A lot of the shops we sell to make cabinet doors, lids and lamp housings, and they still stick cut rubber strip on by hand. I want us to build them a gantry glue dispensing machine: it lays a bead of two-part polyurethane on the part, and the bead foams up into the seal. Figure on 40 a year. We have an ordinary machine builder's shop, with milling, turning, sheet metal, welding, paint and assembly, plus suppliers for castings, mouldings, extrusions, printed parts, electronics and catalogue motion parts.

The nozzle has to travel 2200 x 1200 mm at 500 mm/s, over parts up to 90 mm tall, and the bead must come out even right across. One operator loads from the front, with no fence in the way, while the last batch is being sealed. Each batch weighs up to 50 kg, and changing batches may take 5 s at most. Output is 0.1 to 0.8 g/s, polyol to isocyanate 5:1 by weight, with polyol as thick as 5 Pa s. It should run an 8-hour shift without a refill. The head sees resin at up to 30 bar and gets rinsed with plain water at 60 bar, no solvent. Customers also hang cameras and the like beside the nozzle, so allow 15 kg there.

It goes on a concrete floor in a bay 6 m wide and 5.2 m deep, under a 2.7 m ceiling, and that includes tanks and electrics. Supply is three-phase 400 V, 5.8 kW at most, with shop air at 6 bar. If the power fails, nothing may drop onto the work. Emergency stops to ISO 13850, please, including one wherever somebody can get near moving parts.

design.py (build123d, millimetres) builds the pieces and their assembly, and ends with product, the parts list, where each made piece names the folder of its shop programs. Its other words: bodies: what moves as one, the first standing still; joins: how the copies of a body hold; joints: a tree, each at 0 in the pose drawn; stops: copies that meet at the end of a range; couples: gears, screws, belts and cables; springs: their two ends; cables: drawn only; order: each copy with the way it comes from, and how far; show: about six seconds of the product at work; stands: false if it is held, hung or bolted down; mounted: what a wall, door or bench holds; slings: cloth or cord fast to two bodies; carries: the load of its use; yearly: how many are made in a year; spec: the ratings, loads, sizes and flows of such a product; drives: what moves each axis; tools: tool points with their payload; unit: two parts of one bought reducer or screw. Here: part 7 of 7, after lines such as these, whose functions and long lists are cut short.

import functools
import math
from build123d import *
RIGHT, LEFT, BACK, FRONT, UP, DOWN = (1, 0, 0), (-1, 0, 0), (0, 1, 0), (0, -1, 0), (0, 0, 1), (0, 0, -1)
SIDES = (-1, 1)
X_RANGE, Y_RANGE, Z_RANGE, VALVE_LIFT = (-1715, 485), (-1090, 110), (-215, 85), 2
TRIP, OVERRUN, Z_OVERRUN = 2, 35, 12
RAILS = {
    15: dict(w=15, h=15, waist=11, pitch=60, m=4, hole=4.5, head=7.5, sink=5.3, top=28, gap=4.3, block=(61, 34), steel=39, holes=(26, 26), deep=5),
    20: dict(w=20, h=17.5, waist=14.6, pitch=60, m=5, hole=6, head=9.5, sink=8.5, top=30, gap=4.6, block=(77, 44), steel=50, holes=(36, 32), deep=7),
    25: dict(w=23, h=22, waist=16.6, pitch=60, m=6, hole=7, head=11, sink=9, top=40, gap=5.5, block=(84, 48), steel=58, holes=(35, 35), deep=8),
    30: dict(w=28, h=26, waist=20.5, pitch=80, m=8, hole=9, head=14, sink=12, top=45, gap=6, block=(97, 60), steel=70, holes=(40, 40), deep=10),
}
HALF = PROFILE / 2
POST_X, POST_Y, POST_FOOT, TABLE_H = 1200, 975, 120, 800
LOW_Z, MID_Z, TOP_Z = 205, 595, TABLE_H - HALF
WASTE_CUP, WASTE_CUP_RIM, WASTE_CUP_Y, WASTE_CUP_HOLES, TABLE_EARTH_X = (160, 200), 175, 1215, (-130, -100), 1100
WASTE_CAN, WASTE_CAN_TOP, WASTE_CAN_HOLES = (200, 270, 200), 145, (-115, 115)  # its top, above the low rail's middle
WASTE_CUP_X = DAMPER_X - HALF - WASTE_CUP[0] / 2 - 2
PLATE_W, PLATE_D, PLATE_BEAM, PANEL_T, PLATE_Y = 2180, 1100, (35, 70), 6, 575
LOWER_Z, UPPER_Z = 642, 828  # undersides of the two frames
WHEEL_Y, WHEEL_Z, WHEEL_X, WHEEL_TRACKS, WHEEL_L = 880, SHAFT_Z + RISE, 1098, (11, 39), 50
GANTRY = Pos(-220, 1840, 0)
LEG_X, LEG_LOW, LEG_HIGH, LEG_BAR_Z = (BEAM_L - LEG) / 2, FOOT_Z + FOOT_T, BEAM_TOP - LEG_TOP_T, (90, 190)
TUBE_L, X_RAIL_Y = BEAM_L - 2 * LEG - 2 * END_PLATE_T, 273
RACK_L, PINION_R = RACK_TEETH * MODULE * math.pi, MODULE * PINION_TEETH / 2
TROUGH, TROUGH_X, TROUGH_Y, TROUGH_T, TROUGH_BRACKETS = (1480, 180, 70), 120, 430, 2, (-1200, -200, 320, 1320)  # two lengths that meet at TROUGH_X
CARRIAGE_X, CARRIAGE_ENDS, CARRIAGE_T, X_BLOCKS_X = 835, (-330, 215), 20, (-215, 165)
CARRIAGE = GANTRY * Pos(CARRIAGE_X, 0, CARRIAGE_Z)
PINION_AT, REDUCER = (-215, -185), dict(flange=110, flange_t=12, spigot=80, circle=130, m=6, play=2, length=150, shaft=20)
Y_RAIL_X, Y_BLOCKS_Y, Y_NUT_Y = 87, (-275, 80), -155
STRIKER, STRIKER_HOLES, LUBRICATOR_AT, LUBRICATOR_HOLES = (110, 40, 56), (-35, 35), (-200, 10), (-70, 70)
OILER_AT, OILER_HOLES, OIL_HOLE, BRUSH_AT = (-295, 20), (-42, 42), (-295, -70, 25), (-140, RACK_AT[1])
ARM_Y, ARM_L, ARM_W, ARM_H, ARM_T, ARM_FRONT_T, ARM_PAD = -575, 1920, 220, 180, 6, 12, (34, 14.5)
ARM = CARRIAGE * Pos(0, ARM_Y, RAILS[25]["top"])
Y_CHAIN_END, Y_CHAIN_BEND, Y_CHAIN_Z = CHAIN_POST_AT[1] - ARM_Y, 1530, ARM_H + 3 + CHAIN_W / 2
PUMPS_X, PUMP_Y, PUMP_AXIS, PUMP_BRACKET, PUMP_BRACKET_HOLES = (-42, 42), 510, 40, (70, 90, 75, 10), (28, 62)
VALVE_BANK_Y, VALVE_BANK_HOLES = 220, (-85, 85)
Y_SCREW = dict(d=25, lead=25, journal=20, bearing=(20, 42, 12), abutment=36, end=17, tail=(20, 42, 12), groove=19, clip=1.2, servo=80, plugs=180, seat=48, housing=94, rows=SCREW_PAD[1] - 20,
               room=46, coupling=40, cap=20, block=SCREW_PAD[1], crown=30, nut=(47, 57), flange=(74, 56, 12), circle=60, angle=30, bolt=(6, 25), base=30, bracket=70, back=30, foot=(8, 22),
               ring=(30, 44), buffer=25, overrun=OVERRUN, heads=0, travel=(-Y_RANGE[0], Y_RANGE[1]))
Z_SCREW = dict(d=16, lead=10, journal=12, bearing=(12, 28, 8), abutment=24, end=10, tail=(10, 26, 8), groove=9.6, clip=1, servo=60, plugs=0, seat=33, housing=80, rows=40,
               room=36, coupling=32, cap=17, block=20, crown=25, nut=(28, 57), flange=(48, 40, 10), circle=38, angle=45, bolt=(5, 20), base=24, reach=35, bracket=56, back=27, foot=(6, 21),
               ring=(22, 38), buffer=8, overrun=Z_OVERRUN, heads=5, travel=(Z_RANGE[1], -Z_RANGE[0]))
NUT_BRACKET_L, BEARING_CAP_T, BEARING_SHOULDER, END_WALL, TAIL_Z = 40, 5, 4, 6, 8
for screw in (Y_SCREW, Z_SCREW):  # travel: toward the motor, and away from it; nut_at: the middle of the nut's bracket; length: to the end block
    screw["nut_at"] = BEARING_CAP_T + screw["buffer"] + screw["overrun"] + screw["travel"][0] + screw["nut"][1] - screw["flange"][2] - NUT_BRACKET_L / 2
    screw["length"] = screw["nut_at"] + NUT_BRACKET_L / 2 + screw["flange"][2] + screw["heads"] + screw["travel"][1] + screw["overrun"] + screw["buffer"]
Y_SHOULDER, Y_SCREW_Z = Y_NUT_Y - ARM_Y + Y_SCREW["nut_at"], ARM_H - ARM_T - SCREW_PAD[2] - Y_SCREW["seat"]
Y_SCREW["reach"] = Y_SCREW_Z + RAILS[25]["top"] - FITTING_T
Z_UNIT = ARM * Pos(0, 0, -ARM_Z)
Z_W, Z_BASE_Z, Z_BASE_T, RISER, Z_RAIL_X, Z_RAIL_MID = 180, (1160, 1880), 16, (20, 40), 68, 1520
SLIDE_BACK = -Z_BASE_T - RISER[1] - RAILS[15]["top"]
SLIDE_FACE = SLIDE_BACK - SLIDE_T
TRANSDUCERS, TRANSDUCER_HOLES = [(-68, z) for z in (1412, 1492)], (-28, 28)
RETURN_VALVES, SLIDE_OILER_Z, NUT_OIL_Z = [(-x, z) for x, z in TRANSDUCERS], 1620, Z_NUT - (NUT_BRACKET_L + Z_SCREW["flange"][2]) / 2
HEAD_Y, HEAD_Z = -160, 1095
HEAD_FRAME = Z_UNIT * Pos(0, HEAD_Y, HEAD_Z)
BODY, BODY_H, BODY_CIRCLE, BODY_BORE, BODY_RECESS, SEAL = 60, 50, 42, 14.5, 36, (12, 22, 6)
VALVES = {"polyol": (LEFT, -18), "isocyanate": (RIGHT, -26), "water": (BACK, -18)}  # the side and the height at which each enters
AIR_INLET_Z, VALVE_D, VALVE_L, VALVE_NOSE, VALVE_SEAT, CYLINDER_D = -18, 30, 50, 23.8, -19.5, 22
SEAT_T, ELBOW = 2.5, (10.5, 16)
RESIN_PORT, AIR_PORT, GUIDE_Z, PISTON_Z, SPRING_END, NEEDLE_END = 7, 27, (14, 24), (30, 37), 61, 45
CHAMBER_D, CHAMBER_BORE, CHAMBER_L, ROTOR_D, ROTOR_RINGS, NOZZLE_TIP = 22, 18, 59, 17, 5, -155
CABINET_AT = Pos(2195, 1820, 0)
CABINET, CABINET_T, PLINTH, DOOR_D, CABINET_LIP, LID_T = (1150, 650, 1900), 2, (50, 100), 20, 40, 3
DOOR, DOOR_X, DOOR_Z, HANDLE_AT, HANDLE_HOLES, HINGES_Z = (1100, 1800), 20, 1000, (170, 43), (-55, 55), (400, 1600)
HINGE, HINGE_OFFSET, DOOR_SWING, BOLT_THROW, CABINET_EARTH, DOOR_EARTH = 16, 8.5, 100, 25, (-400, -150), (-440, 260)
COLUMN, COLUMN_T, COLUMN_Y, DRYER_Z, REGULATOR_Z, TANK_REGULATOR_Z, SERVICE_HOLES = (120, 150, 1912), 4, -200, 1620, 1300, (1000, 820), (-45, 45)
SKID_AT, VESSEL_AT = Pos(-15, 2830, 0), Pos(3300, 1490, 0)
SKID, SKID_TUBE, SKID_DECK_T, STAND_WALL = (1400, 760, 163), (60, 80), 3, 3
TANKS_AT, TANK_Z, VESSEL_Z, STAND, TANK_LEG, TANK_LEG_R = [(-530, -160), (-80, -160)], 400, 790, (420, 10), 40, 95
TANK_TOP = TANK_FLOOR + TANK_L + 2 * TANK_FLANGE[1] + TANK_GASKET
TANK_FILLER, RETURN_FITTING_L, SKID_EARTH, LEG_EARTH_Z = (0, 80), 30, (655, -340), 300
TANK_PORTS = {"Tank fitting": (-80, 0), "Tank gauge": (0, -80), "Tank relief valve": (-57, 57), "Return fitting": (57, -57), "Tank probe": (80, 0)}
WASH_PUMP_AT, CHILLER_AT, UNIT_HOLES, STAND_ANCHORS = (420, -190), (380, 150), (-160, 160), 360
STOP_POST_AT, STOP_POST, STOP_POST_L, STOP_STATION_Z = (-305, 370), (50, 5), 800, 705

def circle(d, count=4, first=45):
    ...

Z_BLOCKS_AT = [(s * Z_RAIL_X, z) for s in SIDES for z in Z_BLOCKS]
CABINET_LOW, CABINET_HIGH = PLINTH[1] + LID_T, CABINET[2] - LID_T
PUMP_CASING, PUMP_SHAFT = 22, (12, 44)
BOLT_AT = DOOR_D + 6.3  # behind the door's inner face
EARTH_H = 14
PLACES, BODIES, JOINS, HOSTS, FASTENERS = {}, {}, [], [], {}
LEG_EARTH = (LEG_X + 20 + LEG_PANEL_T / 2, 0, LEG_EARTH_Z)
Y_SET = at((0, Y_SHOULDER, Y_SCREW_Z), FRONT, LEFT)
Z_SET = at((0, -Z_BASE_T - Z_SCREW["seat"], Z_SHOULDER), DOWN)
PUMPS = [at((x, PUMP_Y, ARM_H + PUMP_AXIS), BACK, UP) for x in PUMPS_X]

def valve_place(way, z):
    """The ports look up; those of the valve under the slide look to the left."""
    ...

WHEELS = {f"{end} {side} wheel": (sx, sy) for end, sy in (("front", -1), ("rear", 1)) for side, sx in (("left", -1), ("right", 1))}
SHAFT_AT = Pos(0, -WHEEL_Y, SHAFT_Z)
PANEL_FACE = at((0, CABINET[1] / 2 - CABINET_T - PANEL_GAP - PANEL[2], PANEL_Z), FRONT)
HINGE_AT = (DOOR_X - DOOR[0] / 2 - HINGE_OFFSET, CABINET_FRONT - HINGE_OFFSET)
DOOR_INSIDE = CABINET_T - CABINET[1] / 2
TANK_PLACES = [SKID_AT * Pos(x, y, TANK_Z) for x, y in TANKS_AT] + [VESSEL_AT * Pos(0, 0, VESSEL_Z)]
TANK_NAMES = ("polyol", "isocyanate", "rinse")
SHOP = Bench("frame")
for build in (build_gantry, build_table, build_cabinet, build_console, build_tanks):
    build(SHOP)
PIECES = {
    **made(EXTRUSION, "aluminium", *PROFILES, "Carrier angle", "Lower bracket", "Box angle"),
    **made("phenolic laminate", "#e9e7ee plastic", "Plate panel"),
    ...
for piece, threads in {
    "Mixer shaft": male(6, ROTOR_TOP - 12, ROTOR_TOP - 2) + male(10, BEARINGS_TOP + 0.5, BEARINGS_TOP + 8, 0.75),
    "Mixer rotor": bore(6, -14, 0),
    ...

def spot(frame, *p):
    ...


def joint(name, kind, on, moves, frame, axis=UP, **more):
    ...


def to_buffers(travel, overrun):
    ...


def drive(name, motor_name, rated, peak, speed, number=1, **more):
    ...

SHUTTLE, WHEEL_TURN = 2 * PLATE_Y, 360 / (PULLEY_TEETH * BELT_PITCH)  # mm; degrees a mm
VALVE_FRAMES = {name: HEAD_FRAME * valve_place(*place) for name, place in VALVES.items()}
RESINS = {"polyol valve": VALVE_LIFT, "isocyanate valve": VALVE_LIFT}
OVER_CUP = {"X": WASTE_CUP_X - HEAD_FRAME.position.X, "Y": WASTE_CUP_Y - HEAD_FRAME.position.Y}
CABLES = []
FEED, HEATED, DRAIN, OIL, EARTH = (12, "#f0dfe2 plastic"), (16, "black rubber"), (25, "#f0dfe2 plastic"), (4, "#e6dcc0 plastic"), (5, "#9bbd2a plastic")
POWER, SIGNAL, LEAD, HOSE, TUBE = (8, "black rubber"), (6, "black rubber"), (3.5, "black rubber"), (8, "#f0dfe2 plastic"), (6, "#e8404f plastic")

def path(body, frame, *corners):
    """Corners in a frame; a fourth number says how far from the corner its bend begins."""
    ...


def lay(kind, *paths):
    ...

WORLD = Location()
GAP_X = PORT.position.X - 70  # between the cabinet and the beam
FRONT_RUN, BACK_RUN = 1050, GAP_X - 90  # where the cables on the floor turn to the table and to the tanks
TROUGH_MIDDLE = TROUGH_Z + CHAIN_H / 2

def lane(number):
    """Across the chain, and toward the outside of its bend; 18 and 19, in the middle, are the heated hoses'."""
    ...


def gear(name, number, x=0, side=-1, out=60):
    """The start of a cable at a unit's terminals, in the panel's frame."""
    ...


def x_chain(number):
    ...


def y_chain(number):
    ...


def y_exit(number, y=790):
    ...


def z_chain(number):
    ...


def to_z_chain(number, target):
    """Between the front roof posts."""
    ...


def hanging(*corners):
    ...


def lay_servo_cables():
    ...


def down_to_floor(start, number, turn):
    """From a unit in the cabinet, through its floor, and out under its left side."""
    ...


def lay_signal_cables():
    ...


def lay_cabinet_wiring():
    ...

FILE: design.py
def lay_earth_wires():
    def bar(number):
        return gear("Terminal row", 0, 12 * number - 120)

    stud, (x, z), y = (*CABINET_EARTH, CABINET_LOW + EARTH_H), DOOR_EARTH, DOOR_INSIDE + EARTH_H
    lay(EARTH, path("frame", CABINET_AT * PANEL_FACE, *gear("Terminal row", 0, -180)), path("frame", CABINET_AT, (*stud[:2], 220), stud))
    lay(EARTH, path("frame", CABINET_AT, stud, (stud[0] - 20, stud[1] - 20, 330), (x, y + 90, 380)), path("door", CABINET_AT, (x, y + 40, z), (x, y, z)))
    lay(EARTH, down_to_floor(bar(12), 12, GAP_X - 108), path("frame", GANTRY, (LEG_X + 115, 0, LEG_EARTH_Z), (LEG_EARTH[0] + EARTH_H, 0, LEG_EARTH_Z)))
    lay(EARTH, down_to_floor(bar(13), 13, FRONT_RUN), path("frame", WORLD, (FRONT_RUN + 117, 1060, 12), (TABLE_EARTH_X, POST_Y + HALF + 4, 110), (TABLE_EARTH_X, POST_Y + HALF + 4, LOW_Z - 7)))
    x, y, z = (SKID_AT * Pos(*SKID_EARTH, SKID[2] + EARTH_H)).position
    lay(EARTH, down_to_floor(bar(14), 14, BACK_RUN), path("frame", WORLD, (BACK_RUN + 126, 2204, 12), (x, 2204, 12), (x, y - 80, 12), (x, y - 80, z + 50), (x, y, z + 50), (x, y, z)))


def to_trough(number, x):
    """Up behind the beam, over the trough's wall."""
    u, v = lane(number)
    return path("frame", GANTRY, (x, 570, 250, 80), (x, 570, 1085), (x, TROUGH_Y + u, 1085), (x - 90, TROUGH_Y + u, TROUGH_MIDDLE - v))


def into_valve(name, port, length):
    """The last two corners of a hose that enters a valve's fitting."""
    place = Pos(0, HEAD_Y, HEAD_Z) * valve_place(*VALVES[name])
    return [tuple((place * Pos(0, VALVE_D / 2 + length + out, port)).position) for out in (70 if name == "water" else 42, 0)]


COLUMN_FACE = CABINET_AT * Pos(-CABINET[0] / 2 - COLUMN[0], COLUMN_Y + 35, 0)


def lay_resin_hoses():
    for k, name in enumerate(TANK_NAMES[:2]):
        n, x, s = 18 + k, PUMPS_X[k], 2 * k - 1
        port, top = PUMP_Y - PUMP_CASING / 2, ARM_H + PUMP_AXIS + 46
        face, y = CHILLER_AT[0] - 145, 140 - 40 * k
        lay(FEED, path("frame", TANK_PLACES[k], (0, 0, -60)), path("frame", SKID_AT, (*TANKS_AT[k], 250), (TANKS_AT[k][0], y, 250), (face, y, 250)))
        lay(HEATED, path("frame", SKID_AT, (face, 30 - 30 * k, 250), (65 + 25 * k, 30 - 30 * k, 250)), to_trough(n, 270 + 25 * k), x_chain(n), y_chain(n),
            path("arm", ARM, y_exit(n, 810), (y_exit(n)[0] + 22, 640, 380), (x + 12, port, 380), (x + 12, port, top)))
        u, (tx, tz), (rx, _) = lane(k)[0], TRANSDUCERS[k], RETURN_VALVES[k]
        lay(HOSE, path("arm", ARM, (x - 12, port, top), (x - 12, port, 325), (u / 2, 450, 325), (u / 2, 340, 325)), z_chain(k), hanging((-30 + 8 * k, -170, tz + 200), (-10 + 8 * k, -125, tz + 12), (tx + 20, -125, tz + 12)))
        lay((6, HOSE[1]), hanging((tx, SLIDE_FACE - 48, tz), (tx, -220 - 20 * k, tz), (s * 95, -250, 1260), (s * 66, -230, 1170), *into_valve(name, RESIN_PORT, 18)))
        lay((6, HOSE[1]), hanging((tx + 20, -132, tz - 12), (rx - 20, -132, tz - 12)))
        n, home = 12 + k, TANK_PORTS["Return fitting"]
        lay(HOSE, path("frame", TANK_PLACES[k], (*home, TANK_TOP + RETURN_FITTING_L), (*home, TANK_TOP + 83)), to_trough(n, 235 - 30 * k)[1:], x_chain(n), y_chain(n), to_z_chain(n, n), z_chain(n),
            hanging((30 + 15 * k, -170, 1640), (rx, -215 + 25 * k, tz), (rx, SLIDE_FACE - 48, tz)))


def lay_air_and_water():
    wash = SKID_AT * Pos(*WASH_PUMP_AT, SKID[2])
    lay(HOSE, path("frame", wash, (100, -55, 110), (100, -150, 110)), to_trough(4, 350), x_chain(4), y_chain(4), to_z_chain(4, 2), z_chain(2),
        hanging((-10, -200, 1500), (-110, -215, 1290), (-150, -122, 1170), *into_valve("water", RESIN_PORT, 18)))
    lay(HOSE, path("frame", TANK_PLACES[2], (0, 0, -60), (0, 0, -700), (0, 400, 12 - VESSEL_Z)), path("frame", WORLD, (2700, 2640, 12, 200), (800, 2640, 12), (760, 2640, SKID[2] + 110)), path("frame", wash, (140, 0, 110)))
    home, top = TANK_PORTS["Return fitting"], TANK_TOP + 80
    lay(HOSE, path("frame", wash, (140, 30, 140)), path("frame", WORLD, (780, 2670, SKID[2] + 140), (830, 2670, 12), (2800, 2670, 12, 200)),
        path("frame", TANK_PLACES[2], (180, 150, 12 - VESSEL_Z), (150, 100, top), (150, home[1], top), (*home, top), (*home, TANK_TOP + RETURN_FITTING_L)))
    lay(DRAIN, path("frame", Pos(WASTE_CUP_X, WASTE_CUP_Y, 0), (0, 0, MID_Z + WASTE_CUP_RIM - WASTE_CUP[1] - 25), (0, 0, LOW_Z + WASTE_CAN_TOP - 10)))
    column = COLUMN_FACE
    u, v = lane(3)
    lay((8, "#2f6fb5 plastic"), path("frame", column, (-32, 32, REGULATOR_Z), (-32, 110, REGULATOR_Z), (50, 200, REGULATOR_Z)), path("frame", WORLD, (GAP_X, GANTRY.position.Y + TROUGH_Y + u, 1150, 80),
        (GAP_X - 60, GANTRY.position.Y + TROUGH_Y + u, TROUGH_MIDDLE - v)), x_chain(3), y_chain(3), path("arm", ARM, y_exit(3, 700), (120, 500, 240), (120, 330, ARM_H + 15), (50, 330, ARM_H + 15), (50, VALVE_BANK_Y + 55, ARM_H + 15)))
    for k, z in enumerate(TANK_REGULATOR_Z):
        x, high = 45 + 40 * k, REGULATOR_Z - 14 - 10 * k
        lay(TUBE, path("frame", column, (-32, 32, high), (-32, 110, high), (x, 145, high), (x, 145, z + 20), (x, 104, z + 20)))
    lay(POWER, path("frame", column, (-34, -22, DRYER_Z - 200), (-34, -90, DRYER_Z - 200), (-34, -90, REGULATOR_Z), (-34, -32, REGULATOR_Z)))
    lay(POWER, path("frame", column, (-34, 0, DRYER_Z + 245), (-34, 0, 1990), (-34, 300, 1990), (80, 560, 1900), (80, 560, 12), (400, 700, 12)))
    elbow = (0, HEAD_Y - BODY / 2 - ELBOW[0], HEAD_Z + AIR_INLET_Z + ELBOW[1])
    ends = {  # by their lanes; the loops stay behind the head's front, clear of the parked upper plate
        3: [(-40, -215, 1560), (-150, -220, 1260), (-175, -180, 1040), (-135, -130, 1050), (-140, -150, 1180), (-58, -160, 1180), into_valve("polyol", AIR_PORT, 16)[1]],
        6: [(45, -200, 1560), (135, -230, 1270), (185, -180, 1050), (135, -130, 1060), (140, -155, 1172), (58, -160, 1172), into_valve("isocyanate", AIR_PORT, 16)[1]],
        4: [(-15, -240, 1520), (-90, -250, 1280), (-200, -150, 1150), (-190, -102, 1030), *into_valve("water", AIR_PORT, 16)],
        5: [(20, -180, 1600), (110, -220, 1400), (140, -198, 1150), (100, -196, 1010), (60, -198, 1150), (*elbow[:2], 1160), elbow],
    }
    for n, end in ends.items():
        x, y = 24 * (n - 4.5), VALVE_BANK_Y + 35
        lay(TUBE, path("arm", ARM, (x, y, ARM_H + 70), (x, y, 325)), z_chain(n), hanging(*end))
    for k, (x, z) in enumerate(RETURN_VALVES):  # each return valve's pilot shares the solenoid valve of its needle
        bank, y = 72 * k - 36, VALVE_BANK_Y + 10
        lay(TUBE, path("arm", ARM, (bank, y, ARM_H + 70), (bank, y, 311)), z_chain(14 + k), hanging((90, -150, 1680), (x + 105 - 20 * k, -122, z + 90), (x + 105 - 20 * k, -122, z), (x + 42, -122, z)))


def lay_oil_lines():
    (x, y), (hx, hy, _), under, lane_y = OILER_AT, OIL_HOLE, -CARRIAGE_T - 6, -100

    def outlet(number, z):
        return [(x, y + 6 * number - 30, 20), (x, y + 6 * number - 30, z)]

    def across_deck(number, z):
        return [*outlet(number, 30 + 5 * number), (x, lane_y, 30 + 5 * number), (x + 45, lane_y, z)]

    lay(OIL, path("carriage", CARRIAGE, (LUBRICATOR_AT[0] - 50, y, 10), (x + 12, y, 10)))
    for k, (bx, s) in enumerate((bx, s) for bx in X_BLOCKS_X for s in SIDES):
        (u, v), end, z = circle(9)[k], bx - RAILS[30]["block"][0] / 2, 42 + 5 * k
        way = [(end - 30, hy + v, under)] * (bx > 0)
        lay(OIL, path("carriage", CARRIAGE, *outlet(k, z), (hx + u, hy + v, z), (hx + u, hy + v, under, 12), *way, (end - 30, s * X_RAIL_Y, under), (end, s * X_RAIL_Y, under)))
    for k, (by, s) in enumerate((by, s) for by in Y_BLOCKS_Y for s in SIDES):
        end = by + math.copysign(RAILS[25]["block"][0] / 2, lane_y - by)
        lay(OIL, path("carriage", CARRIAGE, *across_deck(4 + k, 10), (s * Y_RAIL_X, lane_y + 5 * k - 8, 10), (s * Y_RAIL_X, end, 10)))
    flange, z = Y_NUT_Y - (NUT_BRACKET_L + Y_SCREW["flange"][2]) / 2, Y_SCREW_Z + RAILS[25]["top"]
    lay(OIL, path("carriage", CARRIAGE, *across_deck(8, 10), (-58, lane_y, 10), (-58, flange, 10), (0, flange, 10), (0, flange, z - Y_SCREW["flange"][1] / 2)))
    lay(OIL, path("carriage", CARRIAGE, *across_deck(9, 36), (BRUSH_AT[0], lane_y, 36), (*BRUSH_AT, 36), (*BRUSH_AT, 12 - CARRIAGE_T)))
    front, high = SLIDE_FACE - 10, y_exit(2)[2] + RAILS[25]["top"]
    lay(OIL, path("carriage", CARRIAGE, *outlet(10, high), (x, Y_CHAIN_END + ARM_Y - 103, high)), y_chain(2)[2:], to_z_chain(2, 11), z_chain(11), hanging((-25, front, 1700), (-25, front, SLIDE_OILER_Z + 12)))
    for k, (bx, bz) in enumerate(Z_BLOCKS_AT):  # round the slide's edges
        s, z, behind = math.copysign(1, bx), SLIDE_OILER_Z - 40 - 6 * (k % 2), SLIDE_BACK + 6
        start, edge, end = s * (24 - 12 * (k % 2)), s * (Z_W / 2 + 22), bz + math.copysign(RAILS[15]["block"][0] / 2, z - bz)
        lay(OIL, path("slide", Z_UNIT, (start, front, SLIDE_OILER_Z - 12), (start, front, z), (edge, front, z), (edge, behind, z), (bx, behind, z), (bx, behind, end)))
    lay(OIL, path("slide", Z_UNIT, (0, front, SLIDE_OILER_Z - 12), (0, front - 10, NUT_OIL_Z, 14), (0, -Z_BASE_T - Z_SCREW["seat"] - Z_SCREW["flange"][1] / 2, NUT_OIL_Z)))


def lay_tank_lines():
    def along_floor(start, number, x):
        return down_to_floor(start, number, BACK_RUN) + path("frame", WORLD, (BACK_RUN + 9 * number, 2330 - 9 * number, 12), (x, 2330 - 9 * number, 12))

    probe, inlet, top = TANK_PORTS["Tank probe"], TANK_PORTS["Tank fitting"], TANK_TOP
    for k, tank in enumerate(TANK_PLACES):
        x, vessel = tank.position.X, k == 2
        start = along_floor(gear("Signal terminals", 0, 12 * k - 40), 7 + k, x - (400 if vessel else 60))
        rise = [(-215, 70, 12 - VESSEL_Z), (-170, 0, top + 110), (-38, 0, top + 110)] if vessel else [(-60, -300, 100 - TANK_Z), (-110, -175, 100), (-120, -140, top + 110), (-27, -27, top + 110)]
        lay(SIGNAL, start, path("frame", tank, *rise))
        lay(LEAD, path("frame", tank, (*probe, top + 55), (*probe, top + 110), (38, 0, top + 110)))
        loop = [(-200, -60, top + 60, 150), (-330, -110, top - 250, 250), (-200, -200, top - 620, 250), (-20, -230, top - 280, 250), (-200, -110, top + 40, 150)] * vessel
        u, z = 45 + 15 * k, TANK_REGULATOR_Z[vessel] - 15
        floor = [(x - 190, 1510, 20), (x - 450, 2270, 12)] if vessel else [(x - 190, 2400, 230), (x - 190, 2400, 12), (900, 2340 + 10 * k, 12)]
        lay((8, "#7f9fc5 plastic"), path("frame", tank, (*inlet, top + 45), (*inlet, top + 90), *loop, (-190, 20, top + 60), (-190, 20, 230 - tank.position.Z)),
            path("frame", WORLD, *floor, (COLUMN_FACE.position.X + u, floor[-1][1], 22)), path("frame", COLUMN_FACE, (u, 170, 22), (u, 170, z), (u, 104, z)))
    for number, start, place, x, y in ((10, gear("Motor starter", 0), WASH_PUMP_AT, -60, -65), (11, gear("Terminal row", 0, 148), CHILLER_AT, -130, -180)):
        unit = SKID_AT * Pos(*place, SKID[2])
        run = unit.position.X + x - 110
        lay(POWER, along_floor(start, number, run), path("frame", WORLD, (run, 2410, 12), (run, 2410, SKID[2] + 25)), path("frame", unit, (x - 110, y - 60, 25), (x, y - 60, 25), (x, y, 25)))
    x, y, _ = (SKID_AT * Pos(*STOP_POST_AT) * Pos(0, 35)).position
    lay(SIGNAL, along_floor(gear("Signal terminals", 0, 10), 15, x), path("frame", WORLD, (x, y, 12), (x, y, SKID[2] + STOP_STATION_Z - 65)))


for lay_out in (lay_servo_cables, lay_signal_cables, lay_cabinet_wiring, lay_earth_wires, lay_resin_hoses, lay_air_and_water, lay_oil_lines, lay_tank_lines):
    lay_out()


def bead(number, **move):
    """One side of the gasket, with the mixer and the pumps running."""
    return {"move": {**move, "mixer": 1440 * number, "polyol pump": 360 * number, "isocyanate pump": 216 * number}, "seconds": 0.7, "steady": True}


product = {
    "name": "Cantilever foam-gasket dispensing machine",
    "yearly": 40,
    "pieces": PIECES,
    "bodies": BODIES,
    "joins": JOINS,
    "joints": [
        # The nozzle covers x -1100 to 1100 and y 15 to 1215: both plates to their edges, and the waste cup. Its tip comes down to 7 over the lower plate and rises to 121 over the upper,
        # so both plates take the same work, from a flat sheet to the 100 that passes under the upper one. The controller ends Z over the plate that is in, and inside its edges.
        # The ranges of X, Y and Z go on past these travels and their limit switches, to the buffers.
        joint("X", "slide", "frame", "carriage", CARRIAGE, RIGHT, range=to_buffers(X_RANGE, OVERRUN)),
        joint("Y", "slide", "carriage", "arm", ARM, BACK, range=to_buffers(Y_RANGE, OVERRUN)),
        joint("Z", "slide", "arm", "slide", HEAD_FRAME, UP, range=to_buffers(Z_RANGE, Z_OVERRUN), after=OVER_CUP),
        joint("shuttle", "slide", "frame", "upper plate", Pos(0, PLATE_Y, UPPER_Z), BACK, range=[-SHUTTLE, 0]),
        joint("lower shuttle", "slide", "frame", "lower plate", Pos(0, -PLATE_Y, LOWER_Z), BACK, range=[0, SHUTTLE]),
        joint("x pinion", "hinge", "carriage", "x pinion", CARRIAGE * Pos(*PINION_AT)),
        joint("x rotor", "hinge", "carriage", "x rotor", CARRIAGE * Pos(*PINION_AT)),
        joint("y screw", "hinge", "arm", "y screw", ARM * Y_SET),
        joint("z screw", "hinge", "arm", "z screw", Z_UNIT * Z_SET),
        joint("mixer", "hinge", "slide", "mixer", HEAD_FRAME, DOWN),  # clockwise from above, which tightens the rotor
        joint("polyol pump", "hinge", "arm", "pump a", ARM * PUMPS[0]),
        joint("isocyanate pump", "hinge", "arm", "pump b", ARM * PUMPS[1]),
        joint("cross shaft", "hinge", "frame", "cross shaft", SHAFT_AT, RIGHT),
        *[joint(name, "hinge", "frame", name, Pos(sx * WHEEL_X, sy * WHEEL_Y, WHEEL_Z), RIGHT) for name, (sx, sy) in WHEELS.items()],
        *[joint(f"{name} valve", "slide", "slide", f"{name} needle", frame, range=[0, VALVE_LIFT]) for name, frame in VALVE_FRAMES.items()],
        *[joint(f"{name} stirrer", "hinge", "frame", f"{name} stirrer", place, DOWN) for name, place in zip(TANK_NAMES, TANK_PLACES)],
        joint("door", "hinge", "frame", "door", CABINET_AT * Pos(*HINGE_AT, DOOR_Z), range=[-DOOR_SWING, 0], after={"door bolt": -BOLT_THROW}),
        joint("door bolt", "slide", "door", "door bolt", CABINET_AT * Pos(DOOR_X + HANDLE_AT[0], DOOR_INSIDE + BOLT_AT, DOOR_Z + HANDLE_AT[1]), RIGHT, range=[-BOLT_THROW, 0],
              holds_by=["Door lock-1", "Door bolt-1"]),
    ],
    "stops": [{"joint": "shuttle", "at": end, "between": [f"Plate beam-{k}", f"Shock absorber-{k}"]} for k, end in ((1, 0), (2, -SHUTTLE))],
    "couples": [
        {"follows": "x pinion", "drive": "X", "ratio": math.degrees(1 / PINION_R), "between": ["Pinion-1", "Rack-1"], "unit": True},
        {"follows": "x rotor", "drive": "x pinion", "ratio": 10, "between": ["Reducer input-1", "Reducer output-1"], "unit": True},
        {"follows": "y screw", "drive": "Y", "ratio": -360 / Y_SCREW["lead"], "between": ["Y ball screw-1", "Y ball nut-1"], "unit": True},
        {"follows": "z screw", "drive": "Z", "ratio": 360 / Z_SCREW["lead"], "between": ["Z ball screw-1", "Z ball nut-1"], "unit": True},
        {"follows": "front right wheel", "drive": "shuttle", "ratio": -WHEEL_TURN, "between": ["Upper clamp-2", "Belt wheel-2"], "belt": "Shuttle belt-2"},
        {"follows": "rear right wheel", "drive": "front right wheel", "between": ["Belt wheel-4", "Belt wheel-2"], "belt": "Shuttle belt-2"},
        {"follows": "lower shuttle", "drive": "front right wheel", "ratio": 1 / WHEEL_TURN, "between": ["Belt wheel-2", "Lower clamp-2"], "belt": "Shuttle belt-2"},
        {"follows": "cross shaft", "drive": "front right wheel", "between": ["Drive pulley-2", "Belt wheel-2"], "belt": "Drive belt-2"},
        {"follows": "front left wheel", "drive": "cross shaft", "between": ["Belt wheel-1", "Drive pulley-1"], "belt": "Drive belt-1"},
        {"follows": "rear left wheel", "drive": "front left wheel", "between": ["Belt wheel-3", "Belt wheel-1"], "belt": "Shuttle belt-1"},
    ],
    "slings": [["Left bellows-1", "frame", "carriage"], ["Right bellows-1", "frame", "carriage"], ["X chain-1", "frame", "carriage"], ["Y chain-1", "carriage", "arm"], ["Z chain-1", "arm", "slide"]],
    "springs": [{"copy": f"Valve spring-{k}", "from": ["slide", spot(frame, 0, 0, SPRING_END)], "to": [f"{name} needle", spot(frame, 0, 0, PISTON_Z[1])]} for k, (name, frame) in enumerate(VALVE_FRAMES.items(), 1)],
    "drives": [
        drive("X", "X servo", 1250, 3300, 500),  # 3.2 Nm x 10 x 0.94 on a radius of 24
        drive("Y", "Y servo", 540, 1600, 500),  # 2.4 Nm x 0.9 on a lead of 25
        drive("Z", "Z servo", 715, 2100, 250, brake=True),  # 1.27 Nm x 0.9 on a lead of 10
        {"joint": "shuttle", "by": ["Shuttle gearmotor-1", "Shuttle gear hub-1"], "rated": 475, "peak": 1000, "speed": 500},  # 1.27 Nm x 15 x 0.8 on a radius of 31.8
        drive("mixer", "Mixer servo", 1.43, 4.2, 30000),
        *[drive(f"{kind} pump", "Pump gearmotor", 10, 25, 390, k) for k, kind in enumerate(("polyol", "isocyanate"), 1)],  # 60 and 33 rpm give 0.8 g/s at 5:1
        *[{"joint": f"{name} valve", "by": [f"Valve body-{k}", f"Valve piston-{k}"], "rated": 220, "peak": 220, "speed": 100} for k, name in enumerate(VALVES, 1)],  # 6 bar on 373 mm2; the spring takes 97 N
        *[{"joint": f"{name} stirrer", "by": [f"Stirrer motor-{k}", f"Stirrer shaft-{k}"], "rated": 2.5, "peak": 5, "speed": 360} for k, name in enumerate(TANK_NAMES, 1)],
    ],
    "tools": [{"on": "Nozzle-1", "at": spot(HEAD_FRAME, 0, 0, NOZZLE_TIP), "payload_kg": 15}],
    "cables": CABLES,
    "order": SHOP.steps,
    "show": [
        {"move": {"X": 300, "Y": -200, "Z": -25}, "seconds": 0.5},
        {"move": RESINS, "seconds": 0.1},
        bead(1, X=-1500),
        bead(2, Y=-950),
        bead(3, X=300),
        bead(4, Y=-200),
        {"move": {**dict.fromkeys(RESINS, 0), "Z": Z_RANGE[1]}, "seconds": 0.3},
        {"move": {"shuttle": -SHUTTLE, **OVER_CUP}, "seconds": 1.2},
        {"move": {"Z": -190}, "seconds": 0.4},
        {"move": {"water valve": VALVE_LIFT, "mixer": 7200}, "seconds": 0.3},
        {"move": {"water valve": 0, "Z": -100}, "seconds": 0.3},
        {"move": {"Y": -200}, "seconds": 0.3},
        {"move": {"Z": Z_RANGE[0]}, "seconds": 0.3},
    ],
    "carries": [{"on": [f"Plate panel-{k}"], "newtons": 500} for k in (1, 2)],
    # Gantry, table, cabinet, console, skid and vessel are each levelled, and then anchored to the floor
    "stands": False,
    "mounted": [f"{piece}-{k + 1}" for piece in ("Floor pad", "Foot base", "Plinth tube", "Console base", "Skid post", "Vessel foot", "Anchor rod", "Concrete screw") for k in range(len(PLACES[piece]))],
    "spec": {
        "grams": 1325000,
        "volts": 400,
        "watts": 5800,
        "loads": [{"in": f"Tank shell-{k}", "bar": 3.5} for k in (1, 2, 3)],
        "flows": [{"of": name, "bar": 60 if name == "water" else 30, "in": spot(frame, 0, VALVE_D / 2 + 16, RESIN_PORT), "out": spot(HEAD_FRAME, 0, 0, NOZZLE_TIP + 2),
                   "open": {f"{name} valve": VALVE_LIFT}, "shut": {f"{name} valve": 0}, "bore": 1} for name, frame in VALVE_FRAMES.items()],
    },
}
